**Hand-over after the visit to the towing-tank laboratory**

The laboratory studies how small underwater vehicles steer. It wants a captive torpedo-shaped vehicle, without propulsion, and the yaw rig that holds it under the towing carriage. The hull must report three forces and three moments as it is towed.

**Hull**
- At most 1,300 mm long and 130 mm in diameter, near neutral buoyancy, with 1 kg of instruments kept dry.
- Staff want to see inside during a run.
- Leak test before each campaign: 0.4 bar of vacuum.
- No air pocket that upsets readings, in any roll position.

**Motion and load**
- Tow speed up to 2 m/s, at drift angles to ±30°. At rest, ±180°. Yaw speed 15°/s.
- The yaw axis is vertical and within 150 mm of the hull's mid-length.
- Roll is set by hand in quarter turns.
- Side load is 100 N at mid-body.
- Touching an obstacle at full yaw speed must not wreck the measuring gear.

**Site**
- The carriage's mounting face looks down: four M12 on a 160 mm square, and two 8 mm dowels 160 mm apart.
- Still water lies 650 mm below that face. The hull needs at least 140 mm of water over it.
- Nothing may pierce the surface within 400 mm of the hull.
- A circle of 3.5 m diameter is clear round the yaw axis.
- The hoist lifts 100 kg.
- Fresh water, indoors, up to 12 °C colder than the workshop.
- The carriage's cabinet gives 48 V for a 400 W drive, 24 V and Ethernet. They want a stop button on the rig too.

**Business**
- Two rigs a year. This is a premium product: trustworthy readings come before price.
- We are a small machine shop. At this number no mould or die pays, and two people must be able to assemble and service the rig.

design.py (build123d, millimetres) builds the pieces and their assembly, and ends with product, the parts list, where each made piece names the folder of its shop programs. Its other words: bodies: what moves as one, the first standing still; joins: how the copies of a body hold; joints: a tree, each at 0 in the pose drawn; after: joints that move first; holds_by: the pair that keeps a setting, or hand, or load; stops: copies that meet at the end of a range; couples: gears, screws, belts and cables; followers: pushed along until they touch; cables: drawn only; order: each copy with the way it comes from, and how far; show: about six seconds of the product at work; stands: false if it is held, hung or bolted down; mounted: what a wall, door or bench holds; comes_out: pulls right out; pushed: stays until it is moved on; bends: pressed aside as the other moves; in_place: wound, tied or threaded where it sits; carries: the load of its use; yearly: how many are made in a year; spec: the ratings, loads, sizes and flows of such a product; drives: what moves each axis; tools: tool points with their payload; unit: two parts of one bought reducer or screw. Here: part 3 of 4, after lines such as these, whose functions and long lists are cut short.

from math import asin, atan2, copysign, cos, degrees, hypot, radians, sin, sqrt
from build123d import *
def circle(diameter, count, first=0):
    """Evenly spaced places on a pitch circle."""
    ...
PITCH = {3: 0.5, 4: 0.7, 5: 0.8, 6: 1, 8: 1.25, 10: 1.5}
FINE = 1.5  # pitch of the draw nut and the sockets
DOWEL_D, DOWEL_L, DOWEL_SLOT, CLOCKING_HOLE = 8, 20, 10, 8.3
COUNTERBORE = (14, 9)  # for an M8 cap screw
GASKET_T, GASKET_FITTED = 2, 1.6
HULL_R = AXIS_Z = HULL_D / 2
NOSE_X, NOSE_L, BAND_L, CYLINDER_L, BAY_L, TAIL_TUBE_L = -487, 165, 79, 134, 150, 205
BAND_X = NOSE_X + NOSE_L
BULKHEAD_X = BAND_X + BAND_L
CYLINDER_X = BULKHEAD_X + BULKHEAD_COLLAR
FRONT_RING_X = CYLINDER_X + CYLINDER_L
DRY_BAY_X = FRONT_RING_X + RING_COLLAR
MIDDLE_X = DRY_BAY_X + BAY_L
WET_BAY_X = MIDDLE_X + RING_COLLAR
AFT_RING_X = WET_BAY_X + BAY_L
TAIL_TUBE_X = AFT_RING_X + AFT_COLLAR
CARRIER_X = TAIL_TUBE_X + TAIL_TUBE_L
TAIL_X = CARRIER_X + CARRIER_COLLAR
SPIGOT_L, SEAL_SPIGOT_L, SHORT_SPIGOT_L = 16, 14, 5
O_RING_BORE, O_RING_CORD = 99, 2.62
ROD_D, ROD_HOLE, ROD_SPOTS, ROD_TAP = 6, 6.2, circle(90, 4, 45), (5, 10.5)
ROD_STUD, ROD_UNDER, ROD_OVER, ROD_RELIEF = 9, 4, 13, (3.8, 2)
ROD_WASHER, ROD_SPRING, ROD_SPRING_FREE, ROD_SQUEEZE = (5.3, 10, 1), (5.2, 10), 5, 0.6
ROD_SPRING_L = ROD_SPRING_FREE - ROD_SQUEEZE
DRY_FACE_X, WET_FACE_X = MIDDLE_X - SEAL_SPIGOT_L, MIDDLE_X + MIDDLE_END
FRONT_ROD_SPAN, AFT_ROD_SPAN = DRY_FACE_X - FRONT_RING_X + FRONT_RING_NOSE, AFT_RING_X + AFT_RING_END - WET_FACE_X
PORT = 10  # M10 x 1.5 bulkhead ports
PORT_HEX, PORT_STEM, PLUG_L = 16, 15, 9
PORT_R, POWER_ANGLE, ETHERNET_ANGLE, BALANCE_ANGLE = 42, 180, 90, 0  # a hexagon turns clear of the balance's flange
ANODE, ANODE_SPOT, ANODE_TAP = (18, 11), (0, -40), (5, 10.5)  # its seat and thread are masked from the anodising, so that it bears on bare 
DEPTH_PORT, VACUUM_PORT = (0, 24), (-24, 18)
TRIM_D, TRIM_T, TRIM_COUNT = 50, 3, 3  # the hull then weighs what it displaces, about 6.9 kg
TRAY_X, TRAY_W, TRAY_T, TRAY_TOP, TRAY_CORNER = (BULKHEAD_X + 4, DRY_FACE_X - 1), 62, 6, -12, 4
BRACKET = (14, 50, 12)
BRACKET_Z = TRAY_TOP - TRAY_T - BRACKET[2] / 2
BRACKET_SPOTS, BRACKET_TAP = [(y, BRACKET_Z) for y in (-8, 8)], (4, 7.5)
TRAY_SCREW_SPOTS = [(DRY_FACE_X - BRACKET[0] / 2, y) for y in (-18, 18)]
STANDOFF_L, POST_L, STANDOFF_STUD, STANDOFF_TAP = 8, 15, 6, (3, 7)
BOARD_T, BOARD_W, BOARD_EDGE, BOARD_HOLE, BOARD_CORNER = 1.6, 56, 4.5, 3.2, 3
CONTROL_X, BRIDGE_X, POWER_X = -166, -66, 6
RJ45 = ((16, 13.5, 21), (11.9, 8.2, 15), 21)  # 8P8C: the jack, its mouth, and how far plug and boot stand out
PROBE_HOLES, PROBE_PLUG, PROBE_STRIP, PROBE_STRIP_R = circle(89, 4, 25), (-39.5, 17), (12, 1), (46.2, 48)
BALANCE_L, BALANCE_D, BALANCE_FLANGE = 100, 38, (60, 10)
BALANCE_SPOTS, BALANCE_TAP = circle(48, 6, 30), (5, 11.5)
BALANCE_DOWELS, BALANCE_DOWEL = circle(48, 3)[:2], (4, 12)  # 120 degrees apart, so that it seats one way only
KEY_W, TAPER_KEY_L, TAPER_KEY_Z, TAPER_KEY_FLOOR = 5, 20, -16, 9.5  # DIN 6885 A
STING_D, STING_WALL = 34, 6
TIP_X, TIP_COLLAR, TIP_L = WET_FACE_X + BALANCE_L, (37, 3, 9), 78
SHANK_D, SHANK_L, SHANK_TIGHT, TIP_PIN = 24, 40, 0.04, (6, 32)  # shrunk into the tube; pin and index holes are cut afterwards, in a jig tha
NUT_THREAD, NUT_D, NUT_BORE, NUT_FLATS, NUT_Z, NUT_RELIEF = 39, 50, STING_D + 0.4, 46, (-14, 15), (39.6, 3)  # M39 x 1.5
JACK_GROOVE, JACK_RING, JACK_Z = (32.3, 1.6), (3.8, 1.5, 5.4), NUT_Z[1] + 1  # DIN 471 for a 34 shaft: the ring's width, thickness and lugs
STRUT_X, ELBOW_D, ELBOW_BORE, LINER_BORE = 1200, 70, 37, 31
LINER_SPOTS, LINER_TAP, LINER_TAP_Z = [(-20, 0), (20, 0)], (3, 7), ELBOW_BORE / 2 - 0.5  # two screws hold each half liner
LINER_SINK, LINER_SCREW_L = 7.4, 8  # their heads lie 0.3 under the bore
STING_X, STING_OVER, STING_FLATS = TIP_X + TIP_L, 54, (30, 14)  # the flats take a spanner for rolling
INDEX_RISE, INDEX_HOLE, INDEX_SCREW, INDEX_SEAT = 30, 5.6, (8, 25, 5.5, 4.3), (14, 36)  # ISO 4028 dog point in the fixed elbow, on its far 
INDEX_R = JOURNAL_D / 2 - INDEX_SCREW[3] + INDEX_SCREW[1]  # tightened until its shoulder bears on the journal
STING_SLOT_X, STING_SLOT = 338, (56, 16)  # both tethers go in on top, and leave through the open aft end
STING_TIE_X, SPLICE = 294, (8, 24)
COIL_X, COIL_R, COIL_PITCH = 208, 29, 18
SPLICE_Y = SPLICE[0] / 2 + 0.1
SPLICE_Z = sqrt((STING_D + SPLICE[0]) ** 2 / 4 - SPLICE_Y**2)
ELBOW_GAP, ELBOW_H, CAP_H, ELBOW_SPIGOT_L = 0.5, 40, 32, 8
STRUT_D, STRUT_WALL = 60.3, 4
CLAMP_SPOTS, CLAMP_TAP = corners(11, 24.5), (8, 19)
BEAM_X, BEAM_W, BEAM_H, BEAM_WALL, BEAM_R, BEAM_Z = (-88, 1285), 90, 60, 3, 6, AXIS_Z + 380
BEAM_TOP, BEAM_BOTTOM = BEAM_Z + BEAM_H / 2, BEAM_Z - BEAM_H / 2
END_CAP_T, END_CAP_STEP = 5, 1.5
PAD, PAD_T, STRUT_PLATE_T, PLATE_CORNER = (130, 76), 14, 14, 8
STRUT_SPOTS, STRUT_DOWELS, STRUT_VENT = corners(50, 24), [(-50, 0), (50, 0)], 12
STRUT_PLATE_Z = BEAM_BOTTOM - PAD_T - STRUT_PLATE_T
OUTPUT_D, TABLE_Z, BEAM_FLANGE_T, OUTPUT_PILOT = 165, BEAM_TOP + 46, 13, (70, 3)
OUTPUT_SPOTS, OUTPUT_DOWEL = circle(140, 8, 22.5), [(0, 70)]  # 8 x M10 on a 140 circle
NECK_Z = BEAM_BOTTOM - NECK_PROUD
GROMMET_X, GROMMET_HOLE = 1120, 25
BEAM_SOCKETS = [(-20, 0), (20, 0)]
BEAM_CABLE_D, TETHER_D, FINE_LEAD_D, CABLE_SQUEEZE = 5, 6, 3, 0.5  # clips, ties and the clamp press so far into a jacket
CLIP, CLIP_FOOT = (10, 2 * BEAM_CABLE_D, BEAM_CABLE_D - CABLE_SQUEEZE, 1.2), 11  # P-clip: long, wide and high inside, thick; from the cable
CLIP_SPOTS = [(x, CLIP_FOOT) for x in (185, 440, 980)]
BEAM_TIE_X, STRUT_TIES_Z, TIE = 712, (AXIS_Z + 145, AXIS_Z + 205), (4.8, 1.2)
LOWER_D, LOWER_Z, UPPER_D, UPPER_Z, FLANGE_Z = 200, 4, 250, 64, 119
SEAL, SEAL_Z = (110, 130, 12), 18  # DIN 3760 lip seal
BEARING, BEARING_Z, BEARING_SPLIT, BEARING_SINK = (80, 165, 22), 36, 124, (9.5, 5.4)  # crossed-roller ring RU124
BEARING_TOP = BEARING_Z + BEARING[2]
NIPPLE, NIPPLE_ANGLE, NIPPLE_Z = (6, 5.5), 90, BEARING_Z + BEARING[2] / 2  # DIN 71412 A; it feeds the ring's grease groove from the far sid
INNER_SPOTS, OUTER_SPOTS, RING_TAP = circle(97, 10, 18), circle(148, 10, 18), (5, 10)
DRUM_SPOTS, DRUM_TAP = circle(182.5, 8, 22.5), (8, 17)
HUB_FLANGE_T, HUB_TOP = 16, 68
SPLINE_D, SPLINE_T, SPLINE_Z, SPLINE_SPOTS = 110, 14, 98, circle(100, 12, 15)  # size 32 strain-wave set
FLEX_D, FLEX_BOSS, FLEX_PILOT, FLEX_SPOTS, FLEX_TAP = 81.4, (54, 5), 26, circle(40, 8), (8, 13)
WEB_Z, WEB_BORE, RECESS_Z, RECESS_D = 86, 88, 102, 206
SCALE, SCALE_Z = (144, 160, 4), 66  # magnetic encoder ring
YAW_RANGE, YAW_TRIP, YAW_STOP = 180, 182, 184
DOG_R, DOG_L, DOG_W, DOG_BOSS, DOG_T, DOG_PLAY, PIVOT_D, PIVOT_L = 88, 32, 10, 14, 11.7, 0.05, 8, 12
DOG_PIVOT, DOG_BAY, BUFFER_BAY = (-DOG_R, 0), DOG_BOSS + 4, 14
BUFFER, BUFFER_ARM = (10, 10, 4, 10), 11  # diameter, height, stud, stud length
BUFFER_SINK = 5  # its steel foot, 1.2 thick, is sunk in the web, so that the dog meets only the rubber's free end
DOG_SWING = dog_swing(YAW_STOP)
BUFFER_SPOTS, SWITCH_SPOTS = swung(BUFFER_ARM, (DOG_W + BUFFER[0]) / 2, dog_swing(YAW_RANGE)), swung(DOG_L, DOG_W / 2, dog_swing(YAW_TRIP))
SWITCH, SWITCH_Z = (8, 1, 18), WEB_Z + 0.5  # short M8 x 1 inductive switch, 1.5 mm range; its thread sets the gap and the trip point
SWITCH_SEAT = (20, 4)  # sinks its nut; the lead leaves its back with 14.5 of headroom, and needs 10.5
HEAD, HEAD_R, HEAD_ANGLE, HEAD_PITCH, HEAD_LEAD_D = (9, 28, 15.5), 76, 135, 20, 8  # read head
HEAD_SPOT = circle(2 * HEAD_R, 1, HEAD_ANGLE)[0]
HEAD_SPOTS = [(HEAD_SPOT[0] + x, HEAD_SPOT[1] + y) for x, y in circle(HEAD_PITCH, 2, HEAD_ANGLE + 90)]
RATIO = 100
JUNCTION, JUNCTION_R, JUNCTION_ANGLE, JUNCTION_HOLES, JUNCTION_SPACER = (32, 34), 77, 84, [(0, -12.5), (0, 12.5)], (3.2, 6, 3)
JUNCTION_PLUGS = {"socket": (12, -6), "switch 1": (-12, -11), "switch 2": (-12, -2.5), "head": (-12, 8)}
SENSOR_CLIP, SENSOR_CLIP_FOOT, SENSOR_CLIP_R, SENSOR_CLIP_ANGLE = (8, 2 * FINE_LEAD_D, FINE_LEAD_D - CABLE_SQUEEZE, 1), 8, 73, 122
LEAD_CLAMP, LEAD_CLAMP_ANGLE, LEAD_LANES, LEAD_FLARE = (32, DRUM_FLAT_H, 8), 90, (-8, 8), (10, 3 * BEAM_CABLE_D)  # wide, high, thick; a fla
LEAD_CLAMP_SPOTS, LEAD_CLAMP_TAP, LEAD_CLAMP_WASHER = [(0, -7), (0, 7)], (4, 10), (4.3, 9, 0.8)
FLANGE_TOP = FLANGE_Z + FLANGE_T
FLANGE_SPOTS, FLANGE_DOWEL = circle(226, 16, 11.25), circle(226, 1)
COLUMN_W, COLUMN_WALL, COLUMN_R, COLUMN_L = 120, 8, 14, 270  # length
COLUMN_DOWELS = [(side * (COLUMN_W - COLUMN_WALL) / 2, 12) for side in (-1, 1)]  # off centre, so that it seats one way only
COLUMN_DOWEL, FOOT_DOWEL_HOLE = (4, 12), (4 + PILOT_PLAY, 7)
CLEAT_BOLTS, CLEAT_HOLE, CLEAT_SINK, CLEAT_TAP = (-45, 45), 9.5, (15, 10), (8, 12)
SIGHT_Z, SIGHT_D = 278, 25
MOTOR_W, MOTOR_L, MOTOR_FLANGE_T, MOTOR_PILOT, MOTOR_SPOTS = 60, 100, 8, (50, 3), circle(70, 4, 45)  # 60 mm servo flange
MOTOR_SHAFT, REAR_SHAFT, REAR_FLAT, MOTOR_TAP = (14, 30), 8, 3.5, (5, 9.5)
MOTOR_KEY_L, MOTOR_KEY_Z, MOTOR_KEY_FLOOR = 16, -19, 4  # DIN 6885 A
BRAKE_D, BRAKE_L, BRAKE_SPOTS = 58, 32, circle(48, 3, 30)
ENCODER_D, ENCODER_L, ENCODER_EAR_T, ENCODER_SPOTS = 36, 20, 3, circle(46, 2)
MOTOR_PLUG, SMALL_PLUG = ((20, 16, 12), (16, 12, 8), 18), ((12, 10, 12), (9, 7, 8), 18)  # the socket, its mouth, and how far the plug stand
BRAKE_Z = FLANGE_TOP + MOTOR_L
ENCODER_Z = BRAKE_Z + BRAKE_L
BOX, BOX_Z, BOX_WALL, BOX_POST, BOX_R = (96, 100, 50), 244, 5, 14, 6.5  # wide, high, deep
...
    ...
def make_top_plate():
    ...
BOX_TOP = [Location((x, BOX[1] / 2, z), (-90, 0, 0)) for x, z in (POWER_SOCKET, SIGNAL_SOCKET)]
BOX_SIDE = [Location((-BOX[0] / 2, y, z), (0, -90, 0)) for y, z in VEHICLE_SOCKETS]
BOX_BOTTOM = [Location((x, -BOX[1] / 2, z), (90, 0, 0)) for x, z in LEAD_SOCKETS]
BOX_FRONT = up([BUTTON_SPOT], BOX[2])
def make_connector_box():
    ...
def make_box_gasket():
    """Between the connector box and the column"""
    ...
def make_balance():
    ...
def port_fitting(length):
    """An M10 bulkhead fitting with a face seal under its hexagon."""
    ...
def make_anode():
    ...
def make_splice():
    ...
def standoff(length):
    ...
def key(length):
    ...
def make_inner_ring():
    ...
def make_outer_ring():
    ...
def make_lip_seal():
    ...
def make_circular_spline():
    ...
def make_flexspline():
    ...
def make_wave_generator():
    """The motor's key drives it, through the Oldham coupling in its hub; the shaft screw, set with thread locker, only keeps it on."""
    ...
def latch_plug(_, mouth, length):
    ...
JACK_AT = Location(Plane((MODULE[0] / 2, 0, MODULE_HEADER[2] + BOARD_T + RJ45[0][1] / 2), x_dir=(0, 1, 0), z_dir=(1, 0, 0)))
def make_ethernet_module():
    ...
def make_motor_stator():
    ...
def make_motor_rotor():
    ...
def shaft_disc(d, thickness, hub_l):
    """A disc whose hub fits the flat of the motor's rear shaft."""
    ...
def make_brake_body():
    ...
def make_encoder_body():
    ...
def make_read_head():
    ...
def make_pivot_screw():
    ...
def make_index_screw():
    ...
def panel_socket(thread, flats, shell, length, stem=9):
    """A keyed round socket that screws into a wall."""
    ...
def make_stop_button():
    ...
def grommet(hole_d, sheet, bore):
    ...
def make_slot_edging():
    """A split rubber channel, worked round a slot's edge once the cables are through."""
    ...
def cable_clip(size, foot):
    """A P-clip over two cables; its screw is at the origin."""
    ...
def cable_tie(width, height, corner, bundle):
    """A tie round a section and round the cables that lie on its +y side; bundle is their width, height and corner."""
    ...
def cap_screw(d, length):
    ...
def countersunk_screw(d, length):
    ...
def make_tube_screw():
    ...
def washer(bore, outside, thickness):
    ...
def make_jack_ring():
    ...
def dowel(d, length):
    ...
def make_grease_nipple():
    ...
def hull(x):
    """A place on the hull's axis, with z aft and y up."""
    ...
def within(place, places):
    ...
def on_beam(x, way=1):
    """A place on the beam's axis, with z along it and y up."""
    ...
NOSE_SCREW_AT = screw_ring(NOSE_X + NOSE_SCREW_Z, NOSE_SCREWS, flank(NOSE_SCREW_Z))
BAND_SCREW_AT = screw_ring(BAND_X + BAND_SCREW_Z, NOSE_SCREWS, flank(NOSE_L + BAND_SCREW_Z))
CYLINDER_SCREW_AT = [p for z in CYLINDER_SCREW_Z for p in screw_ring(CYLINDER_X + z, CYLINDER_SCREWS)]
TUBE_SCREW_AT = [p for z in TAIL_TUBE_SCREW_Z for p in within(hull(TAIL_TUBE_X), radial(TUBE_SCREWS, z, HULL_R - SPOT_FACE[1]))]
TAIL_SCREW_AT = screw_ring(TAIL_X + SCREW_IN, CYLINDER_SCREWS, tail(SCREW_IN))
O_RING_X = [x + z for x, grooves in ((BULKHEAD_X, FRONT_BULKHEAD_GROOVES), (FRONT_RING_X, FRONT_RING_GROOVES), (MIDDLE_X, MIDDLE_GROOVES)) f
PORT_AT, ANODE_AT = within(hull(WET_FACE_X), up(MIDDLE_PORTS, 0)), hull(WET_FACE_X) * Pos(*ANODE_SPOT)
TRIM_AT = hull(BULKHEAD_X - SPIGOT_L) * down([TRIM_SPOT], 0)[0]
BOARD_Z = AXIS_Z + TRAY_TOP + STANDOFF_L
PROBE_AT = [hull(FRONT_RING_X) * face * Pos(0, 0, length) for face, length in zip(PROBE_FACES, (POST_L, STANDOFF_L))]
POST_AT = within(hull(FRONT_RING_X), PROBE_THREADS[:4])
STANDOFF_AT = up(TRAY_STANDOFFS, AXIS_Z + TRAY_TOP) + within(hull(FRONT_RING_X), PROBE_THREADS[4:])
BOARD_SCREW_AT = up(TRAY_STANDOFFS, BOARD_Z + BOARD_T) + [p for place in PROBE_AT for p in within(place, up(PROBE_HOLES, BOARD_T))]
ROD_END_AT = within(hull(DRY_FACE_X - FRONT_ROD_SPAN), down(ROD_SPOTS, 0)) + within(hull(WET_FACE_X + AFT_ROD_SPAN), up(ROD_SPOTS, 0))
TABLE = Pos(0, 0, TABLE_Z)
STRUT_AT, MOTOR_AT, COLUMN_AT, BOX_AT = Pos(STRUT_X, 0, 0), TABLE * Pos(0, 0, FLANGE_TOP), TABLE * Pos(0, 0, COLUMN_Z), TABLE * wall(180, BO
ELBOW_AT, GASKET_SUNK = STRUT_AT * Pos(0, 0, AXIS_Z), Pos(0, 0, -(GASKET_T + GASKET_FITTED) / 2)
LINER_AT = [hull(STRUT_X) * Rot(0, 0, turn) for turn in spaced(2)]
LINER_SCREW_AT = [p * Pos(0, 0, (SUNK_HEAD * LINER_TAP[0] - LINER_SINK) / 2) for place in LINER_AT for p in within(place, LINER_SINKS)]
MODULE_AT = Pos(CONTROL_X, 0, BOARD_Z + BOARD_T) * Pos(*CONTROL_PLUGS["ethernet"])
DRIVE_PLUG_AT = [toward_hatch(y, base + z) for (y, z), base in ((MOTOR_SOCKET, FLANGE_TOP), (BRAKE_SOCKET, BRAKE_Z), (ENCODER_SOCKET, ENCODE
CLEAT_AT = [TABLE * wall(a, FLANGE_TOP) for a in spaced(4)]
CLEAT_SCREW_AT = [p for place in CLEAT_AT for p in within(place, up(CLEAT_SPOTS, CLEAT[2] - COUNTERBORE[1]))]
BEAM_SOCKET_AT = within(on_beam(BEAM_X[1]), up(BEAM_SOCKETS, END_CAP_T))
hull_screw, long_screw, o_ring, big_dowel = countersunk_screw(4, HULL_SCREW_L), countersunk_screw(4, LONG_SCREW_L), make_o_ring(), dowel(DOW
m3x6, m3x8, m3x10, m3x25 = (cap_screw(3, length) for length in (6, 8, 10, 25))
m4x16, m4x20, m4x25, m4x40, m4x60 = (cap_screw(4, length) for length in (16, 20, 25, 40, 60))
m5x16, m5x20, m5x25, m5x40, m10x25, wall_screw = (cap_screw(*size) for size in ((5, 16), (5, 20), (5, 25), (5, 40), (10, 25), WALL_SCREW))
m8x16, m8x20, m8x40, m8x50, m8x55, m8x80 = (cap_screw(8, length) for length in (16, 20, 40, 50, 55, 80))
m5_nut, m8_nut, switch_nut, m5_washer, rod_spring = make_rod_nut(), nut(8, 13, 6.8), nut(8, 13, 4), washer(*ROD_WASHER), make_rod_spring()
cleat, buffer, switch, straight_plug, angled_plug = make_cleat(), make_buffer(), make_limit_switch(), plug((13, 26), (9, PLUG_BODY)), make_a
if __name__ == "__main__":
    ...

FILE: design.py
    bay_tube, front_rod, aft_rod, trim_disc, probe = make_bay_tube(), make_front_rod(), make_aft_rod(), make_trim_disc(), make_leak_probe()
    clip, m3x5, tube_screw, short_standoff, post = cable_clip(CLIP, CLIP_FOOT), cap_screw(3, 5), make_tube_screw(), standoff(STANDOFF_L), standoff(POST_L)
    liner, liner_screw, small_dowel, column_dowel, splice = make_liner(), countersunk_screw(LINER_TAP[0], LINER_SCREW_L), dowel(*BALANCE_DOWEL), dowel(*COLUMN_DOWEL), make_splice()
    lead_clamp, m4_washer, spacer, small_plug = make_lead_clamp(), washer(*LEAD_CLAMP_WASHER), washer(*JUNCTION_SPACER), latch_plug(*SMALL_PLUG)
    m12_socket, m23_socket, wet_socket = panel_socket(M12_SOCKET, 18, 12, M12_L), panel_socket(M23, 25, 23, M23_L), panel_socket(PORT, PORT_HEX, 12, M12_L, PORT_STEM)
    beam_tie = cable_tie(BEAM_W, BEAM_H, BEAM_R, (*CLIP[1:3], BEAM_CABLE_D / 2))
    sting_tie = cable_tie(STING_D, STING_D, STING_D / 2, (2 * SPLICE_Y + SPLICE[0], SPLICE_Z + (SPLICE[0] - STING_D) / 2, 3))
    strut_tie = cable_tie(STRUT_D, STRUT_D, STRUT_D / 2, (TETHER_D, TETHER_D - CABLE_SQUEEZE, 2.5))
    assembly = Compound(children=[
        COLUMN_AT * Pos(0, 0, COLUMN_L) * make_top_plate(),  # Top plate-1
        COLUMN_AT * make_column(),  # Column-1

        *[p * column_dowel for p in within(COLUMN_AT, up(COLUMN_DOWELS, -COLUMN_DOWEL[1] / 2))],  # Column dowel
        *[p * wall_screw for p in within(COLUMN_AT, WALL_THREADS)],  # Wall screw
        TABLE * wall(270, SIGHT_Z) * grommet(SIGHT_D, COLUMN_WALL, 0),  # Sight plug-1
        BOX_AT * make_connector_box(),  # Connector box-1
        BOX_AT * GASKET_SUNK * make_box_gasket(),  # Box gasket-1
        *[p * m4x60 for p in within(BOX_AT, up(BOX_SPOTS, BOX[2]))],  # Box screw
        BOX_AT * BOX_TOP[0] * m23_socket,  # Power socket-1
        BOX_AT * BOX_TOP[1] * m23_socket,  # Signal socket-1
        *[p * m12_socket for p in within(BOX_AT, BOX_SIDE)],  # Vehicle socket
        *[p * m12_socket for p in within(BOX_AT, BOX_BOTTOM)],  # Lead socket
        *[p * Pos(0, 0, M12_L) * angled_plug for p in within(BOX_AT, BOX_BOTTOM)],  # Lead plug
        BOX_AT * BOX_FRONT[0] * make_stop_button(),  # Stop button-1
        TABLE * Pos(0, 0, FLANGE_Z) * make_column_flange(),  # Column flange-1
        *[p * cleat for p in CLEAT_AT],  # Cleat
        *[p * m8x20 for p in CLEAT_SCREW_AT],  # Cleat screw
        *[p * Pos(0, 0, -CLEAT_SINK[1]) * m8x55 for place in CLEAT_AT for p in within(place, CLEAT_BOLT_AT)],  # Cleat bolt
        *[TABLE * p * m8x80 for p in up(FLANGE_SPOTS, FLANGE_TOP)],  # Flange bolt
        *[TABLE * p * m8_nut for p in down(FLANGE_SPOTS, UPPER_Z)],  # Flange nut
        TABLE * Pos(*FLANGE_DOWEL[0], FLANGE_Z - DOWEL_L / 2) * big_dowel,  # Flange dowel-1
        MOTOR_AT * make_motor_stator(),  # Motor stator-1
        MOTOR_AT * make_motor_rotor(),  # Motor rotor-1
        MOTOR_AT * Location(keyway_plane(MOTOR_KEY_FLOOR, MOTOR_KEY_Z)) * key(MOTOR_KEY_L),  # Motor key-1
        *[TABLE * p * m5x16 for p in up(MOTOR_SPOTS, FLANGE_TOP + MOTOR_FLANGE_T)],  # Motor screw
        TABLE * Pos(0, 0, BRAKE_Z) * make_brake_body(),  # Brake body-1
        TABLE * Pos(0, 0, BRAKE_Z + 3) * shaft_disc(38, 5, 14),  # Brake disc-1
        *[TABLE * p * m4x40 for p in up(BRAKE_SPOTS, ENCODER_Z)],  # Brake screw
        TABLE * Pos(0, 0, ENCODER_Z) * make_encoder_body(),  # Encoder body-1
        TABLE * Pos(0, 0, ENCODER_Z + 2) * shaft_disc(30, 2, 10),  # Encoder disc-1
        *[TABLE * p * m3x8 for p in up(ENCODER_SPOTS, ENCODER_Z + ENCODER_EAR_T)],  # Encoder screw
        TABLE * DRIVE_PLUG_AT[0] * latch_plug(*MOTOR_PLUG),  # Motor plug-1
        TABLE * DRIVE_PLUG_AT[1] * small_plug,  # Brake plug-1
        TABLE * DRIVE_PLUG_AT[2] * small_plug,  # Encoder plug-1
        TABLE * Pos(0, 0, SPLINE_Z) * make_wave_generator(),  # Wave generator-1
        TABLE * down([(0, 0)], SPLINE_Z)[0] * m5x16,  # Shaft screw-1
        TABLE * Pos(0, 0, SPLINE_Z) * make_circular_spline(),  # Circular spline-1
        *[TABLE * p * m5x25 for p in up(SPLINE_SPOTS, SPLINE_Z + SPLINE_T)],  # Spline screw
        TABLE * Pos(0, 0, HUB_TOP) * make_flexspline(),  # Flexspline-1
        *[TABLE * p * m8x16 for p in up(FLEX_SPOTS, HUB_TOP + FLEX_BOSS[1])],  # Flexspline screw
        TABLE * make_gear_housing(),  # Gear housing-1
        *[TABLE * p * m8x50 for p in up(DRUM_SPOTS, RECESS_Z)],  # Drum screw
        TABLE * Pos(*DOG_PIVOT, WEB_Z - (PIVOT_L + DOG_T) / 2) * make_stop_dog(),  # Stop dog-1
        TABLE * down([DOG_PIVOT], WEB_Z)[0] * make_pivot_screw(),  # Pivot screw-1
        *[TABLE * p * buffer for p in down(BUFFER_SPOTS, WEB_Z + BUFFER_SINK)],  # Buffer
        *[TABLE * p * switch for p in up(SWITCH_SPOTS, SWITCH_Z)],  # Limit switch
        *[TABLE * p * switch_nut for p in up(SWITCH_SPOTS, RECESS_Z - SWITCH_SEAT[1])],  # Switch nut
        TABLE * Location((*HEAD_SPOT, WEB_Z), (0, 0, HEAD_ANGLE)) * make_read_head(),  # Read head-1
        *[TABLE * p * m3x25 for p in up(HEAD_SPOTS, RECESS_Z)],  # Head screw
        TABLE * SENSOR_CLIP_AT * cable_clip(SENSOR_CLIP, SENSOR_CLIP_FOOT),  # Sensor clip-1
        TABLE * SENSOR_CLIP_AT * Pos(0, 0, SENSOR_CLIP[3]) * m3x6,  # Sensor clip screw-1
        *[p * spacer for p in within(TABLE * JUNCTION_AT, up(JUNCTION_HOLES, 0))],  # Junction spacer
        TABLE * JUNCTION_AT * Pos(0, 0, JUNCTION_SPACER[2]) * make_junction_board(),  # Junction board-1
        *[p * m3x10 for p in within(TABLE * JUNCTION_AT, up(JUNCTION_HOLES, JUNCTION_SPACER[2] + BOARD_T))],  # Junction screw
        TABLE * GEAR_PORT_AT * m12_socket,  # Gear socket-1
        TABLE * Pos(0, 0, RECESS_Z) * make_gear_guard(),  # Gear guard-1
        TABLE * LEAD_CLAMP_AT * lead_clamp,  # Lead clamp-1
        TABLE * LEAD_CLAMP_AT * down([(0, 0)], 2 * LEAD_CLAMP[2])[0] * lead_clamp,  # Lead clamp-2
        *[TABLE * p * Pos(0, 0, 2 * LEAD_CLAMP[2]) * m4_washer for p in LEAD_CLAMP_THREADS],  # Lead clamp washer
        *[TABLE * p * Pos(0, 0, 2 * LEAD_CLAMP[2] + LEAD_CLAMP_WASHER[2]) * m4x25 for p in LEAD_CLAMP_THREADS],  # Lead clamp screw
        TABLE * make_bearing_housing(),  # Bearing housing-1
        TABLE * NIPPLE_AT * make_grease_nipple(),  # Grease nipple-1
        TABLE * Pos(0, 0, SEAL_Z) * make_lip_seal(),  # Lip seal-1
        TABLE * Pos(0, 0, BEARING_Z) * make_outer_ring(),  # Outer ring-1
        TABLE * Pos(0, 0, BEARING_Z) * make_inner_ring(),  # Inner ring-1
        *[TABLE * p * m5x25 for p in up(OUTER_SPOTS, BEARING_TOP - BEARING_SINK[1])],  # Outer ring screw
        TABLE * make_output_hub(),  # Output hub-1
        TABLE * make_stop_ring(),  # Stop ring-1
        *[TABLE * p * m5x40 for p in up(INNER_SPOTS, HUB_TOP)],  # Inner ring screw
        TABLE * Pos(0, 0, SCALE_Z) * washer(*SCALE),  # Encoder ring-1
        TABLE * Pos(*OUTPUT_DOWEL[0], -DOWEL_L / 2) * big_dowel,  # Output dowel-1
        TABLE * make_beam_flange(),  # Beam flange-1
        *[TABLE * p * m10x25 for p in down(OUTPUT_SPOTS, -BEAM_FLANGE_T)],  # Output screw
        Pos(0, 0, NECK_Z) * make_neck(),  # Neck-1
        Pos(0, 0, BEAM_Z) * make_beam(),  # Beam-1
        on_beam(BEAM_X[0], -1) * make_front_cap(),  # Front cap-1
        on_beam(BEAM_X[1]) * make_socket_cap(),  # Socket cap-1
        Pos(GROMMET_X, 0, BEAM_TOP) * grommet(GROMMET_HOLE, BEAM_WALL, GROMMET_HOLE - 4),  # Grommet-1
        *[p * m12_socket for p in BEAM_SOCKET_AT],  # Beam socket
        *[p * Pos(0, 0, M12_L) * straight_plug for p in BEAM_SOCKET_AT],  # Tether plug
        on_beam(BEAM_TIE_X) * beam_tie,  # Beam tie-1
        *[p * clip for p in up(CLIP_SPOTS, BEAM_TOP)],  # Cable clip
        *[p * m3x5 for p in up(CLIP_SPOTS, BEAM_TOP + CLIP[3])],  # Clip screw
        down([(STRUT_X, 0)], BEAM_BOTTOM)[0] * make_strut_pad(),  # Strut pad-1
        *[p * big_dowel for p in within(STRUT_AT, up(STRUT_DOWELS, BEAM_BOTTOM - PAD_T - DOWEL_L / 2))],  # Strut dowel
        Pos(STRUT_X, 0, STRUT_PLATE_Z) * make_strut_plate(),  # Strut plate-1
        *[p * m10x25 for p in within(STRUT_AT, down(STRUT_SPOTS, STRUT_PLATE_Z))],  # Strut screw
        Pos(STRUT_X, 0, AXIS_Z + ELBOW_H) * make_strut_tube(),  # Strut tube-1
        *[Location((STRUT_X, 0, z), (0, 0, -90)) * strut_tie for z in STRUT_TIES_Z],  # Strut tie
        ELBOW_AT * make_elbow(),  # Elbow-1
        ELBOW_AT * make_elbow_cap(),  # Elbow cap-1
        *[p * liner for p in LINER_AT],  # Liner
        *[p * liner_screw for p in LINER_SCREW_AT],  # Liner screw
        *[p * m8x40 for p in within(STRUT_AT, down(CLAMP_SPOTS, AXIS_Z - CAP_H + COUNTERBORE[1]))],  # Clamp screw
        ELBOW_AT * on_index(INDEX_R) * make_index_screw(),  # Index screw-1
        hull(STING_X) * make_sting_tube(),  # Sting tube-1
        hull(STING_SLOT_X) * make_slot_edging(),  # Slot grommet-1
        *[hull(STING_TIE_X) * Pos(side * SPLICE_Y, SPLICE_Z) * splice for side in (-1, 1)],  # Splice
        hull(STING_TIE_X) * sting_tie,  # Sting tie-1
        hull(TIP_X) * make_sting_tip(),  # Sting tip-1
        Pos(STING_X + SHANK_L / 2, 0, AXIS_Z - TIP_PIN[1] / 2) * dowel(*TIP_PIN),  # Tip pin-1
        hull(TIP_X) * Location(keyway_plane(TAPER_KEY_FLOOR, TAPER_KEY_Z)) * key(TAPER_KEY_L),  # Taper key-1
        hull(TIP_X) * make_draw_nut(),  # Draw nut-1
        hull(TIP_X) * Pos(0, 0, JACK_Z + JACK_GROOVE[1] - JACK_RING[1]) * make_jack_ring(),  # Jack ring-1
        hull(WET_FACE_X) * make_balance(),  # Balance-1
        *[p * m5x20 for p in within(hull(WET_FACE_X), up(BALANCE_SPOTS, BALANCE_FLANGE[1]))],  # Balance screw
        *[p * small_dowel for p in within(hull(WET_FACE_X), up(BALANCE_DOWELS, -BALANCE_DOWEL[1] / 2))],  # Balance dowel
        hull(MIDDLE_X) * make_middle_bulkhead(),  # Middle bulkhead-1
        *[p * wet_socket for p in PORT_AT],  # Wet socket
        *[p * Pos(0, 0, M12_L) * straight_plug for p in PORT_AT],  # Wet plug
        ANODE_AT * make_anode(),  # Anode-1
        ANODE_AT * Pos(0, 0, ANODE[1]) * m5x20,  # Anode screw-1
        Pos(DRY_FACE_X - BRACKET[0] / 2, 0, AXIS_Z + BRACKET_Z) * make_tray_bracket(),  # Tray bracket-1
        *[p * m4x20 for p in within(hull(DRY_FACE_X), down(BRACKET_SPOTS, -BRACKET[0]))],  # Bracket screw
        Pos(0, 0, AXIS_Z + TRAY_TOP - TRAY_T) * make_tray(),  # Tray-1
        *[p * m4x16 for p in up(TRAY_SCREW_SPOTS, AXIS_Z + TRAY_TOP)],  # Tray screw
        *[p * short_standoff for p in STANDOFF_AT],  # Standoff
        *[p * post for p in POST_AT],  # Probe post
        Pos(CONTROL_X, 0, BOARD_Z) * make_control_board(),  # Control board-1
        MODULE_AT * make_ethernet_module(),  # Ethernet module-1
        MODULE_AT * JACK_AT * latch_plug(*RJ45),  # Ethernet plug-1
        Pos(BRIDGE_X, 0, BOARD_Z) * make_bridge_board(),  # Bridge board-1
        Pos(POWER_X, 0, BOARD_Z) * make_power_board(),  # Power board-1
        *[p * probe for p in PROBE_AT],  # Leak probe
        *[p * m3x6 for p in BOARD_SCREW_AT],  # Board screw
        *[hull(x) * o_ring for x in O_RING_X],  # O-ring
        *[p * front_rod for p in within(hull(DRY_FACE_X), down(ROD_SPOTS, 0))],  # Front rod
        *[p * aft_rod for p in within(hull(WET_FACE_X), up(ROD_SPOTS, 0))],  # Aft rod
        *[p * m5_washer for p in ROD_END_AT],  # Rod washer
        *[p * Pos(0, 0, ROD_WASHER[2]) * rod_spring for p in ROD_END_AT],  # Rod spring
        *[p * Pos(0, 0, ROD_WASHER[2] + ROD_SPRING_L) * m5_nut for p in ROD_END_AT],  # Rod nut
        *[hull(x) * bay_tube for x in (DRY_BAY_X, WET_BAY_X)],  # Bay tube
        hull(FRONT_RING_X) * make_front_ring(),  # Front ring-1
        hull(CYLINDER_X) * make_forward_cylinder(),  # Forward cylinder-1
        *[p * hull_screw for p in CYLINDER_SCREW_AT],  # Cylinder screw
        hull(BULKHEAD_X) * make_front_bulkhead(),  # Front bulkhead-1
        hull(BULKHEAD_X) * down([DEPTH_PORT], -SPIGOT_L)[0] * port_fitting(PLUG_L + 2),  # Depth sensor-1
        hull(BULKHEAD_X) * down([VACUUM_PORT], -SPIGOT_L)[0] * port_fitting(PLUG_L),  # Vacuum plug-1
        *[TRIM_AT * Pos(0, 0, k * TRIM_T) * trim_disc for k in range(TRIM_COUNT)],  # Trim disc
        TRIM_AT * Pos(0, 0, TRIM_COUNT * TRIM_T) * m5_washer,  # Trim washer-1
        TRIM_AT * Pos(0, 0, TRIM_COUNT * TRIM_T + ROD_WASHER[2]) * m5x20,  # Trim screw-1
        hull(BAND_X) * make_band(),  # Band-1
        hull(BAND_X) * make_sensor_window(),  # Sensor window-1
        *[p * long_screw for p in BAND_SCREW_AT],  # Band screw
        hull(NOSE_X) * make_nose(),  # Nose-1
        hull(NOSE_X) * make_nose_foam(),  # Nose foam-1
        *[p * hull_screw for p in NOSE_SCREW_AT],  # Nose screw
        hull(AFT_RING_X) * make_aft_ring(),  # Aft ring-1
        hull(TAIL_TUBE_X) * make_tail_tube(),  # Tail tube-1
        *[p * tube_screw for p in TUBE_SCREW_AT],  # Tube screw
        hull(CARRIER_X) * make_fairing_carrier(),  # Fairing carrier-1
        hull(TAIL_X) * make_tail_fairing(),  # Tail fairing-1
        hull(TAIL_X) * make_tail_foam(),  # Tail foam-1
        *[p * long_screw for p in TAIL_SCREW_AT],  # Tail screw
    ])


def many(name, count, first=1):
    return [f"{name}-{k}" for k in range(first, first + count)]


def one(*names):
    return [f"{name}-1" for name in names]


def made(name, material, finish):
    return {name: {"folder": name.lower().replace(" ", "_"), "material": material, "finish": finish}}


def bought(name, what, finish, material, grams, *threads):
    return {name: {"bought": what, "finish": finish, "material": material, "grams": grams, **({"threads": list(threads)} if threads else {})}}


def standard(what, *names):
    return {name: {"bought": what, "finish": "stainless steel", "material": "stainless steel 316"} for name in names}


def hardened(what, *names):
    """Screws of class 12.9, for joints that carry the drive's torque by friction."""
    return {name: {"bought": what, "finish": "blackened steel", "material": "alloy steel 42CrMo4"} for name in names}


def thread(male, d, start, end, spot=(0, 0), pitch=None):
    return {"male": male, "d": d, "pitch": pitch or PITCH[d], "from": [*spot, start], "to": [*spot, end]}


def put(copies, way=None, travel=0):
    return {"put": [copies] if isinstance(copies, str) else copies, **({"from": list(way), "travel": travel} if way else {})}


def group(name, *steps):
    return {"group": name, "steps": list(steps)}


def along_axes(copies, places, travel):
    """One step for each screw or fitting, from the way that it looks."""
    return [put(copy, [round(v, 5) for v in Plane(place).z_dir], travel) for copy, place in zip(copies, places)]


def lowered(copies, place, height):
    """Brought in toward a wall of the column, under the top plate, and then lowered so far."""
    return {"put": copies, "path": [[0, 0, height], [round(80 * v) for v in Plane(place).z_dir]]}


def cable(d, finish, *runs):
    """runs: a body's name, then the points on it; a point may carry the cable's direction as three more numbers."""
    return {"d": d, "finish": finish, "through": [[body, list(p[:3]), *([list(p[3:])] if p[3:] else [])] for body, *points in runs for p in points]}


def lifted(body, height, points):
    return (body, *[(x, y, height + z, *way) for x, y, z, *way in points])


def in_hull(*points):
    """Points on the vehicle, with heights from its axis."""
    return lifted("vehicle", AXIS_Z, points)


def on_arm(*points):
    """Points on the beam and strut, with heights from the vehicle's axis."""
    return lifted("arm", AXIS_Z, points)


def on_frame(*points):
    """Points on the turntable and column, with heights from the output face."""
    return lifted("frame", TABLE_Z, points)


def on_board(at, spot, way=-1):
    """The end of a lead in an upright plug."""
    return (at + spot[0], spot[1], TRAY_TOP + STANDOFF_L + BOARD_T + 0.5, 0, 0, way)


def over_board(at, spot, height, way=-1):
    return (at + spot[0], spot[1], height, 0, 0, way)


def in_box(x, y, z, *way):
    """A point in the connector box: across, up and out from the column."""
    return (-x, COLUMN_W / 2 + GASKET_FITTED + z, BOX_Z + y, *((-way[0], way[2], way[1]) if way else ()))


def to_socket(socket):
    return in_box(socket[0], BOX[1] / 2 - 9, socket[1], 0, 1, 0)


def in_recess(*points):
    """Points in the gear's recess, as radius, angle and height over its floor."""
    return [(*circle(2 * r, 1, angle)[0], RECESS_Z + z) for r, angle, z in points]


def heading(place, spot, way):
    """A cable's point and direction, both given in a place's own axes."""
    plane = Plane(place)
    return (*plane.from_local_coords(spot), *(plane.from_local_coords(way) - plane.origin))


def on_junction(plug):
    """The end of a lead in one of the junction board's side-entry plugs."""
    x, y = JUNCTION_PLUGS[plug]
    return heading(JUNCTION_AT, (copysign(JUNCTION[0] / 2, x), y, JUNCTION_SPACER[2] + BOARD_T + 2), (-x, 0, 0))


def switch_lead(spot, lane, way, plug):
    """Out of the switch's back, through the clip and into its plug."""
    held = [heading(SENSOR_CLIP_AT, (end * SENSOR_CLIP[0] / 2, lane * FINE_LEAD_D / 2 - SENSOR_CLIP_FOOT, FINE_LEAD_D / 2), (1, 0, 0)) for end in (-1, 1)]
    return cable(FINE_LEAD_D, "black rubber", on_frame((*spot, SWITCH_Z + SWITCH[2], 0, 0, 1), *in_recess(*way), *held, on_junction(plug)))


def from_plug(place, size):
    return heading(place, (0, 0, size[2]), (0, 0, 1))


def box_link(socket, lead):
    return cable(4, "black rubber", on_frame(in_box(9 - BOX[0] / 2, *socket, 1, 0, 0), in_box(lead[0], 9 - BOX[1] / 2, lead[1], 0, -1, 0)))


def beam_lead(side, lead, loop):
    """From its plug on the box to the clamp on the drum, in a loop under the beam that is slack for a half turn each way, along its top and into its aft cap."""
    y, top, middle = side * BEAM_CABLE_D / 2, BEAM_TOP - AXIS_Z + BEAM_CABLE_D / 2, BEAM_Z - AXIS_Z
    lane = LEAD_LANES[side > 0]
    clamped = [heading(LEAD_CLAMP_AT, (-lane, end * LEAD_CLAMP[1] / 2, LEAD_CLAMP[2]), (0, -1, 0)) for end in (1, -1)]
    held = [(x + dx, y, top, 1, 0, 0) for x in sorted([BEAM_TIE_X] + [x for x, _ in CLIP_SPOTS]) for dx in (-7, 7)]
    return cable(BEAM_CABLE_D, "black rubber",
                 on_frame(in_box(lead[0], -BOX[1] / 2 - M12_L - ANGLED_PLUG[0], lead[1] + ANGLED_PLUG[1], 0, 0, 1), (-lead[0], 141, 145, 0, 0, -1), *clamped, (lane + 3, 137, 25), (lane + 18, 144, -30)),
                 on_arm((52 + 2 * y, 148, 345), (58 + 2 * y, 118, 290), (46 + 2 * y, 58, 300), *loop, (139 - 2 * y, y - 30, top + 9), *held[:2], (310, 3 * y, top + 6), *held[2:], (GROMMET_X - 100, y, top + 2, 1, 0, 0), (GROMMET_X - 30, y, top + 22, 1, 0, 0),
                        (GROMMET_X, y, BEAM_TOP - AXIS_Z, 0, 0, -1), (GROMMET_X + 30, y, middle, 1, 0, 0), (BEAM_X[1] - 4, BEAM_SOCKETS[side > 0][0], middle, 1, 0, 0)))


def round_hull(x, angle, r):
    return (x, *circle(2 * r, 1, angle)[0])


def at_port(angle, x, way):
    return (*round_hull(x, angle, PORT_R), way, 0, 0)


def slack_coil(angle, side, end):
    """From a plug on the middle bulkhead, clear of the balance, and round the sting as far as the angle end to its splice."""
    turns = [round_hull(COIL_X + COIL_PITCH * a / 360, angle + 90 + a, COIL_R) for a in range(0, end - angle - 89, 30)]
    return cable(FINE_LEAD_D, "dark grey rubber", in_hull(at_port(angle, WET_PLUG_END, 1), round_hull(COIL_X - 45, angle + 5, PORT_R - 3), round_hull(COIL_X - 16, angle + 35, COIL_R + 5), *turns,
                                                          round_hull(turns[-1][0] + 9, end + 40, COIL_R - 3), (STING_TIE_X - SPLICE[1] / 2, side * SPLICE_Y, SPLICE_Z, 1, 0, 0)))


def through_sting(side):
    """From a splice down through the slot, and along the sting's bore."""
    lane = side * (TETHER_D / 2 + 0.3)
    return [(STING_TIE_X + SPLICE[1] / 2, side * SPLICE_Y, SPLICE_Z, 1, 0, 0), (STING_SLOT_X, lane, 15), (STING_SLOT_X + 42, lane, 0, 1, 0, 0), (STRUT_X + STING_OVER, lane, 0, 1, 0, 0)]


def probe_leads(place, *points, plug):
    """The two cores of a leak probe, side by side from its plug to theirs on the control board."""
    x, y, z = (place * Pos(*PROBE_PLUG, BOARD_T + 0.5)).position
    points = [(x, y, z - AXIS_Z, round(Plane(place).z_dir.X), 0, 0), *points]
    return [cable(1.4, finish, in_hull(*[(x, y + side, *rest) for x, y, *rest in points], on_board(CONTROL_X + side, plug)))
            for side, finish in ((-1, "#2858c8 rubber"), (1, "black rubber"))]


def round_strut(angle, z):
    x, y = circle(STRUT_D + TETHER_D + 8, 1, angle)[0]
    return (STRUT_X + x, y, z)


def to_plug(socket):
    return (PLUG_END, socket[0], BEAM_Z - AXIS_Z, -1, 0, 0)

UP, DOWN, FORE, AFT = (0, 0, 1), (0, 0, -1), (-1, 0, 0), (1, 0, 0)
YELLOW, WHITE, STAINLESS, ALUMINIUM, S235, ACETAL = "#e0b010 paint", "white paint", "stainless steel 316", "aluminium 6061-T6", "mild steel S235", "acetal (POM)"
MOTOR = "servo motor 60 mm, 48 V 400 W, 1.27 N m, 3000 rpm"
BRAKE = "spring-applied brake 24 V 11 W, 2 N m"
ENCODER = "17-bit motor encoder 5 V"
REDUCER = "strain wave reducer set with Oldham coupling, size 32, ratio 100, 137 N m"
RING = "crossed roller bearing RU124, 80 x 165 x 22"
PLUG_END, WET_PLUG_END, WET_SOCKET_END = BEAM_X[1] + END_CAP_T + M12_L + PLUG_BODY, WET_FACE_X + M12_L + PLUG_BODY, WET_FACE_X - PORT_STEM
STRUT_LANE = STRUT_X + STRUT_D / 2 + TETHER_D / 2
INDEX_WAY, INDEX_OUT = (0, cos(radians(INDEX_RISE)), sin(radians(INDEX_RISE))), 5 * 360  # five turns free the journal by 2 mm
PORT_THREAD, WALL_THREAD = thread(True, PORT, 0, -PORT_STEM), thread(True, M12_SOCKET, 0, -9, pitch=FINE)
SHELL_THREAD, PLUG_THREAD = thread(True, 12, M12_L, M12_L - PLUG_OVER, pitch=1), thread(False, 12, -PLUG_OVER, 0, pitch=1)

VEHICLE = (one("Sting tube", "Slot grommet", "Sting tie", "Sting tip", "Tip pin", "Taper key", "Draw nut", "Jack ring", "Balance", "Middle bulkhead", "Anode", "Anode screw", "Vacuum plug", "Tray bracket", "Tray",
               "Control board", "Ethernet module", "Ethernet plug", "Bridge board", "Power board", "Front ring", "Forward cylinder", "Front bulkhead", "Depth sensor", "Trim washer", "Trim screw", "Band", "Sensor window", "Nose", "Nose foam",
               "Aft ring", "Tail tube", "Fairing carrier", "Tail fairing", "Tail foam")
           + [copy for name, count in (("Splice", 2), ("Balance screw", 6), ("Balance dowel", 2), ("Wet socket", 3), ("Wet plug", 3), ("Bracket screw", 2), ("Tray screw", 2), ("Standoff", 16), ("Probe post", 4),
                                       ("Leak probe", 2), ("Board screw", 20), ("O-ring", 8), ("Front rod", 4), ("Aft rod", 4), ("Rod washer", 8), ("Rod spring", 8), ("Rod nut", 8), ("Bay tube", 2),
                                       ("Cylinder screw", 16), ("Trim disc", TRIM_COUNT), ("Band screw", 4), ("Nose screw", 4), ("Tube screw", 16), ("Tail screw", 8)) for copy in many(name, count)])
ARM = (one("Inner ring", "Output hub", "Stop ring", "Encoder ring", "Flexspline", "Output dowel", "Beam flange", "Neck", "Beam", "Front cap", "Socket cap", "Grommet", "Strut pad",
           "Strut plate", "Strut tube", "Elbow", "Elbow cap") + many("Beam socket", 2)
       + [copy for name, count in (("Inner ring screw", 10), ("Flexspline screw", 8), ("Output screw", 8), ("Tether plug", 2), ("Beam tie", 1), ("Cable clip", 3), ("Clip screw", 3), ("Strut dowel", 2), ("Strut screw", 4), ("Strut tie", 2),
                                   ("Clamp screw", 4), ("Liner", 2), ("Liner screw", 4)) for copy in many(name, count)])

product = {
    "name": "Captive torpedo-shaped underwater vehicle on its yaw rig",
    "yearly": 2,
    "pieces": {
        **made("Top plate", S235, YELLOW), **made("Column", S235, YELLOW), **made("Column flange", S235, YELLOW), **made("Cleat", S235, YELLOW),
        **made("Connector box", ALUMINIUM, "black paint"), **made("Box gasket", "rubber EPDM", "black rubber"),
        **made("Gear guard", "PA12", "white plastic"), **made("Lead clamp", "PA12", "black plastic"), **made("Junction board", "FR4", "black plastic"),
        **made("Gear housing", "steel C45", "nickel"), **made("Bearing housing", "steel C45", "nickel"), **made("Output hub", "steel C45", "nickel"),
        **made("Stop ring", "steel C45", "blackened steel"), **made("Stop dog", "steel C45", "blackened steel"),
        **made("Beam flange", S235, YELLOW), **made("Neck", S235, YELLOW), **made("Beam", S235, YELLOW), **made("Front cap", S235, YELLOW), **made("Socket cap", S235, YELLOW),
        **made("Strut pad", S235, YELLOW), **made("Strut plate", STAINLESS, "stainless steel"), **made("Strut tube", STAINLESS, "stainless steel"),
        **made("Elbow", STAINLESS, "stainless steel"), **made("Elbow cap", STAINLESS, "stainless steel"),
        **made("Liner", "phosphor bronze", "bronze"), **made("Sting tube", STAINLESS, "stainless steel"), **made("Sting tip", STAINLESS, "stainless steel"),
        "Draw nut": {**made("Draw nut", "phosphor bronze", "bronze")["Draw nut"], "threads": [thread(False, NUT_THREAD, NUT_Z[0], NUT_RELIEF[1], pitch=FINE)]},
        **made("Middle bulkhead", ALUMINIUM, WHITE), **made("Forward cylinder", ALUMINIUM, WHITE), **made("Band", ALUMINIUM, "#76808a anodised"),
        **made("Front bulkhead", ACETAL, "white plastic"), **made("Front ring", ACETAL, "white plastic"), **made("Aft ring", ACETAL, "white plastic"),
        **made("Fairing carrier", ACETAL, "white plastic"), **made("Nose", ACETAL, "white plastic"),
        **made("Sensor window", "resin", "white plastic"), **made("Tail fairing", "PA12", WHITE),
        **made("Bay tube", "acrylic", "clear"), **made("Tail tube", "acrylic", "clear"),
        **made("Nose foam", "foam", "#d8c890 plastic"), **made("Tail foam", "foam", "#d8c890 plastic"),  # rigid closed-cell PVC of 200 kg/m3
        **{name: {**made(name, STAINLESS, "stainless steel")[name], "threads": [thread(True, 5, -ROD_RELIEF[1], -ROD_STUD), thread(True, 5, span - ROD_UNDER + ROD_RELIEF[1], span + ROD_OVER)]}
           for name, span in (("Front rod", FRONT_ROD_SPAN), ("Aft rod", AFT_ROD_SPAN))},
        **made("Trim disc", STAINLESS, "stainless steel"), **made("Tray", ACETAL, "black plastic"), **made("Tray bracket", ALUMINIUM, "aluminium"),
        **made("Control board", "FR4", "black plastic"), **made("Bridge board", "FR4", "black plastic"), **made("Power board", "FR4", "black plastic"), **made("Leak probe", "FR4", "black plastic"),

        **bought("Motor stator", MOTOR, "black paint", "aluminium", 900, *(thread(False, 4, MOTOR_L, MOTOR_L - 10, spot) for spot in BRAKE_SPOTS)),
        **bought("Motor rotor", MOTOR, "steel", "steel", 450, thread(False, 5, -MOTOR_SHAFT[1], 12 - MOTOR_SHAFT[1])),
        **bought("Brake body", BRAKE, "zinc steel", "steel", 400, *(thread(False, 3, BRAKE_L, BRAKE_L - 7, spot) for spot in ENCODER_SPOTS)),
        **bought("Brake disc", BRAKE, "steel", "steel", 30),
        **bought("Encoder body", ENCODER, "black plastic", "PC", 25), **bought("Encoder disc", ENCODER, "aluminium", "aluminium", 5),
        **bought("Wave generator", REDUCER, "steel", "steel", 330), **bought("Flexspline", REDUCER, "steel", "steel", 140), **bought("Circular spline", REDUCER, "steel", "steel", 420),
        **bought("Outer ring", RING, "steel", "bearing steel 100Cr6", 1480), **bought("Inner ring", RING, "steel", "bearing steel 100Cr6", 1130),
        **bought("Lip seal", "rotary shaft lip seal DIN 3760 AS 110 x 130 x 12, NBR", "black rubber", "rubber NBR", 70),
        **bought("Encoder ring", "magnetic scale ring 144 x 160 x 4, absolute", "blackened steel", "steel", 100),
        **bought("Read head", "absolute encoder read head 5 V", "dark grey plastic", "aluminium", 15, *(thread(False, 3, 0, -11, spot) for spot in circle(HEAD_PITCH, 2, 90))),
        **bought("Limit switch", "inductive proximity switch M8 x 18, 24 V, with 3 mm lead", "nickel", "brass", 9, thread(True, SWITCH[0], 0, SWITCH[2], pitch=SWITCH[1])),
        **bought("Buffer", "rubber buffer 10 x 10 with M4 stud", "black rubber", "rubber NR", 3, thread(True, BUFFER[2], 0, -BUFFER[3])),
        **bought("Pivot screw", "shoulder screw ISO 7379 8 x 12, M6", "blackened steel", "steel", 12, thread(True, 6, 0, -11)),
        **bought("Index screw", "dog point set screw ISO 4028 M8 x 25, brass", "brass", "brass", 8, thread(True, 8, 0, INDEX_SCREW[3] - INDEX_SCREW[1])),
        **bought("Motor key", "parallel key DIN 6885 A 5 x 5 x 16", "steel", "steel C45", 3), **bought("Taper key", "parallel key DIN 6885 A 5 x 5 x 20, A4", "stainless steel", STAINLESS, 4),
        **bought("Power socket", "M23 power socket, keyed, 8 pins, 30 A", "nickel", "brass", 60, thread(True, M23, 0, -9, pitch=FINE)),
        **bought("Signal socket", "M23 signal socket, keyed, 12 pins", "nickel", "brass", 60, thread(True, M23, 0, -9, pitch=FINE)),
        # Of each pair of M12 sockets and plugs one is A-coded for 24 V and one D-coded for Ethernet; they are drawn alike
        **bought("Vehicle socket", "M12 panel socket, keyed, 4 A", "nickel", "brass", 20, WALL_THREAD),
        **bought("Lead socket", "M12 panel socket, keyed, 4 A, IP68", "nickel", "brass", 20, WALL_THREAD, SHELL_THREAD),
        **bought("Beam socket", "M12 panel socket, keyed, 4 A, IP68", "nickel", "brass", 20, WALL_THREAD, SHELL_THREAD),
        **bought("Lead plug", "M12 angled cable plug, keyed, 4 A", "dark grey plastic", "brass", 20, PLUG_THREAD),
        **bought("Tether plug", "M12 cable plug, keyed, 4 A", "dark grey plastic", "brass", 18, PLUG_THREAD),
        **bought("Gear socket", "M12 panel socket with potted leads, keyed, 12 pins, 1.5 A, IP68", "nickel", "brass", 20, WALL_THREAD),
        # Brake and encoder plugs are keyed differently; they are drawn alike
        **bought("Motor plug", "latching motor plug, keyed, 4 pins, 15 A", "black plastic", "PA6", 6),
        **bought("Brake plug", "latching brake plug, keyed, 2 pins, 3 A", "black plastic", "PA6", 2),
        **bought("Encoder plug", "latching encoder plug, keyed, 7 pins, 1 A", "black plastic", "PA6", 2),
        **bought("Ethernet module", "Ethernet module WIZ850io with RJ45 jack, 3.3 V 0.5 W", "steel", "brass", 9),
        **bought("Ethernet plug", "RJ45 plug with boot", "#2858c8 plastic", "PC", 3),
        **bought("Junction spacer", "nylon spacer 3.2 x 6 x 3", "white plastic", "PA6", 0.1),
        # 2 pins for 24 V, 4 for Ethernet and 14 for the balance; they are drawn alike
        **bought("Wet socket", "underwater bulkhead socket M10 with face seal, keyed, potted, 10 bar", "stainless steel", STAINLESS, 20, PORT_THREAD, SHELL_THREAD),
        **bought("Wet plug", "underwater cable plug with locking sleeve, keyed, moulded on, 10 bar", "black plastic", "rubber CR", 10, PLUG_THREAD),
        **bought("Jack ring", "retaining ring DIN 471 34 x 1.5, stainless", "stainless steel", "stainless spring steel 301", 4),
        **bought("Splice", "potted cable splice 8 x 24", "white plastic", "TPU", 2),
        **bought("Anode", "magnesium button anode 18 x 11 for fresh water", "grey metal", "magnesium", 4),
        **bought("Grease nipple", "grease nipple DIN 71412 A M6", "zinc steel", "steel", 3, thread(True, NIPPLE[0], 0, -NIPPLE[1])),
        **bought("Rod spring", f"8 disc springs DIN 2093 A 10 in 4 nested pairs, stainless, {ROD_SPRING_FREE} mm free", "stainless steel", "stainless spring steel 301", 1.8),
        **bought("Stop button", "emergency stop button 22 mm, two NC contacts, 24 V 3 A", "#c81e1e plastic", "PA6", 40, thread(True, BUTTON, 0, -7, pitch=FINE)),
        **bought("Sight plug", "blind grommet 25 mm", "black rubber", "rubber EPDM", 3), **bought("Grommet", "open grommet 25 mm", "black rubber", "rubber EPDM", 2),
        **bought("Cable clip", "nylon P-clip for two 5 mm cables", "black plastic", "PA6", 0.5), **standard("ISO4762 M3x5", "Clip screw"),
        **bought("Sensor clip", "nylon P-clip for two 3 mm cables", "black plastic", "PA6", 0.2),
        **bought("Beam tie", "cable tie 4.8 x 370", "#d8d4c0 plastic", "PA6", 2), **bought("Strut tie", "cable tie 4.8 x 250", "white plastic", "PA6", 1.5),
        **bought("Sting tie", "cable tie 4.8 x 160", "white plastic", "PA6", 1), **bought("Slot grommet", "split edge grommet for a 6 mm wall", "black rubber", "rubber EPDM", 2),
        **bought("Balance", "six-component strain gauge balance, potted, 50 N axial, 200 N lateral, 50 N m, with overload stops that bear 1000 N and 200 N m, 5 V, flange with dowel hole and slot",
                 "stainless steel", STAINLESS, 650, thread(True, NUT_THREAD, 82, BALANCE_L, pitch=FINE)),
        **bought("Vacuum plug", "vacuum test plug M10 with face seal", "black paint", "aluminium", 10, PORT_THREAD),
        **bought("Depth sensor", "depth and temperature sensor M10 with face seal, 2 bar, 3.3 V", "#c0281e paint", "aluminium", 12, PORT_THREAD),
        **{name: bought(name, f"hexagon standoff M3 x {length}, male and female", "brass", "brass", grams, thread(True, 3, 0, -STANDOFF_STUD), thread(False, 3, length, length - 6))[name]
           for name, length, grams in (("Standoff", STANDOFF_L, 1.7), ("Probe post", POST_L, 3.2))},
        "O-ring": {"bought": f"ORING {O_RING_BORE}x{O_RING_CORD}", "finish": "black rubber", "material": "rubber NBR"},
        **standard("ISO10642 M4x12", "Nose screw", "Cylinder screw"), **standard("ISO10642 M4x16", "Band screw", "Tail screw"), **standard("ISO7380 M4x12", "Tube screw"),
        **standard("ISO10642 M3x8", "Liner screw"),  # with thread locker
        **standard("ISO4762 M4x25", "Lead clamp screw"), **standard("ISO7089 M4", "Lead clamp washer"), **standard("ISO4762 M3x10", "Junction screw"),
        **standard("ISO4762 M3x6", "Board screw", "Sensor clip screw"), **standard("ISO4762 M3x8", "Encoder screw"), **standard("ISO4762 M3x25", "Head screw"),
        **standard("ISO4762 M4x16", "Tray screw"), **standard("ISO4762 M4x20", "Bracket screw"), **standard("ISO4762 M4x40", "Brake screw"), **standard("ISO4762 M4x60", "Box screw"),
        **standard("ISO4762 M5x20", "Balance screw", "Trim screw", "Anode screw"), **standard("ISO4762 M10x25", "Output screw", "Strut screw"),
        **standard("ISO4762 M8x40", "Clamp screw"),  # with anti-seize paste
        # All screws of the turntable and column are set with thread locker
        **hardened("ISO4762 M5x16", "Shaft screw", "Motor screw"), **hardened("ISO4762 M6x8", "Wall screw"), **hardened("ISO4762 M5x25", "Spline screw", "Outer ring screw"),
        **hardened("ISO4762 M5x40", "Inner ring screw"), **hardened("ISO4762 M8x16", "Flexspline screw"), **hardened("ISO4762 M8x20", "Cleat screw"),
        **hardened("ISO4762 M8x50", "Drum screw"), **hardened("ISO4762 M8x55", "Cleat bolt"), **hardened("ISO4762 M8x80", "Flange bolt"), **hardened("ISO4032 M8", "Flange nut"),
        **standard("ISO4035 M8x1", "Switch nut"),  # sold with the switch, to ISO 8675
        **standard("ISO7040 M5", "Rod nut"), **standard("ISO7089 M5", "Rod washer", "Trim washer"),
        **standard("ISO2338 8x20", "Flange dowel", "Output dowel", "Strut dowel"), **standard("ISO2338 4x12", "Balance dowel", "Column dowel"), **standard("ISO2338 6x32", "Tip pin"),
    },
    "bodies": {
        "frame": one("Top plate", "Column"),
        "arm": ARM,
        "rotor": one("Motor rotor", "Motor key", "Brake disc", "Encoder disc", "Wave generator", "Shaft screw"),
        "dog": one("Stop dog"),
        "index": one("Index screw"),
        "vehicle": VEHICLE,
    },
    "joins": [
        # MIG fillet welds on the painted steel
        ["Top plate-1", "Column-1", "weld"], *[[copy, "Beam-1", "weld"] for copy in one("Neck", "Front cap", "Socket cap", "Strut pad")], ["Beam flange-1", "Neck-1", "weld"],
        # TIG welds on the stainless steel
        ["Strut plate-1", "Strut tube-1", "weld"], ["Elbow-1", "Strut tube-1", "weld"],
        ["Sting tip-1", "Sting tube-1", "press"], ["Tip pin-1", "Sting tip-1", "press"],
        ["Lip seal-1", "Bearing housing-1", "press"], ["Output dowel-1", "Output hub-1", "press"], ["Flange dowel-1", "Gear housing-1", "press"],
        *[[pin, seat, "press"] for name, seat in (("Strut dowel", "Strut pad-1"), ("Balance dowel", "Middle bulkhead-1"), ("Column dowel", "Column flange-1")) for pin in many(name, 2)],
        *[[ring, seat, "press"] for ring, seat in zip(many("O-ring", 8), 2 * ["Front bulkhead-1"] + 4 * ["Front ring-1"] + 2 * ["Middle bulkhead-1"])],  # only stretched into their grooves
        ["Brake disc-1", "Motor rotor-1", "press"], ["Encoder disc-1", "Motor rotor-1", "press"],  # their hubs are set-screwed to the shaft's flat
        ["Encoder ring-1", "Stop ring-1", "glue"], ["Sensor window-1", "Band-1", "glue"], ["Tail foam-1", "Tail fairing-1", "glue"],
        ["Sight plug-1", "Column-1", "snap"], ["Grommet-1", "Beam-1", "snap"], ["Slot grommet-1", "Sting tube-1", "snap"], ["Jack ring-1", "Sting tip-1", "snap"],
        ["Motor plug-1", "Motor stator-1", "snap"], ["Brake plug-1", "Brake body-1", "snap"], ["Encoder plug-1", "Encoder body-1", "snap"],
        ["Ethernet module-1", "Control board-1", "solder"], ["Ethernet plug-1", "Ethernet module-1", "snap"],
        ["Beam tie-1", "Beam-1", "tie"], *[["Sting tie-1", copy, "tie"] for copy in ["Sting tube-1"] + many("Splice", 2)], *[[tie, "Strut tube-1", "tie"] for tie in many("Strut tie", 2)],
    ],
    "joints": [
        {"name": "yaw", "type": "hinge", "on": "frame", "moves": "arm", "at": [0, 0, TABLE_Z + BEARING_Z], "axis": UP, "range": [-YAW_RANGE, YAW_RANGE]},
        {"name": "yaw rotor", "type": "hinge", "on": "frame", "moves": "rotor", "at": [0, 0, TABLE_Z + FLANGE_TOP], "axis": UP},
        {"name": "stop dog", "type": "hinge", "on": "frame", "moves": "dog", "at": [*DOG_PIVOT, TABLE_Z + WEB_Z], "axis": UP, "range": [-DOG_SWING, DOG_SWING]},
        {"name": "index", "type": "screw", "on": "arm", "moves": "index", "at": [STRUT_X, 0, AXIS_Z], "axis": INDEX_WAY, "pitch": PITCH[8], "range": [0, 20 * 360], "comes_out": True},
        # The four clamp screws are slackened too before the sting is rolled, and the tethers allow a half turn each way
        {"name": "roll", "type": "hinge", "on": "arm", "moves": "vehicle", "at": [STRUT_X, 0, AXIS_Z], "axis": AFT, "after": {"index": INDEX_OUT},
         "holds_by": ["Liner-2", "Sting tube-1"]},
    ],
    "couples": [{"follows": "yaw rotor", "drive": "yaw", "ratio": -RATIO, "between": ["Wave generator-1", "Flexspline-1"], "unit": True}],
    "followers": [{"joint": "stop dog", "between": ["Stop dog-1", "Stop ring-1"], "pushed": True}],
    "bends": [[buffer, "Stop dog-1"] for buffer in many("Buffer", 2)],
    "stops": [{"joint": "stop dog", "at": swing, "between": ["Stop dog-1", "Gear housing-1"]} for swing in (DOG_SWING, -DOG_SWING)],
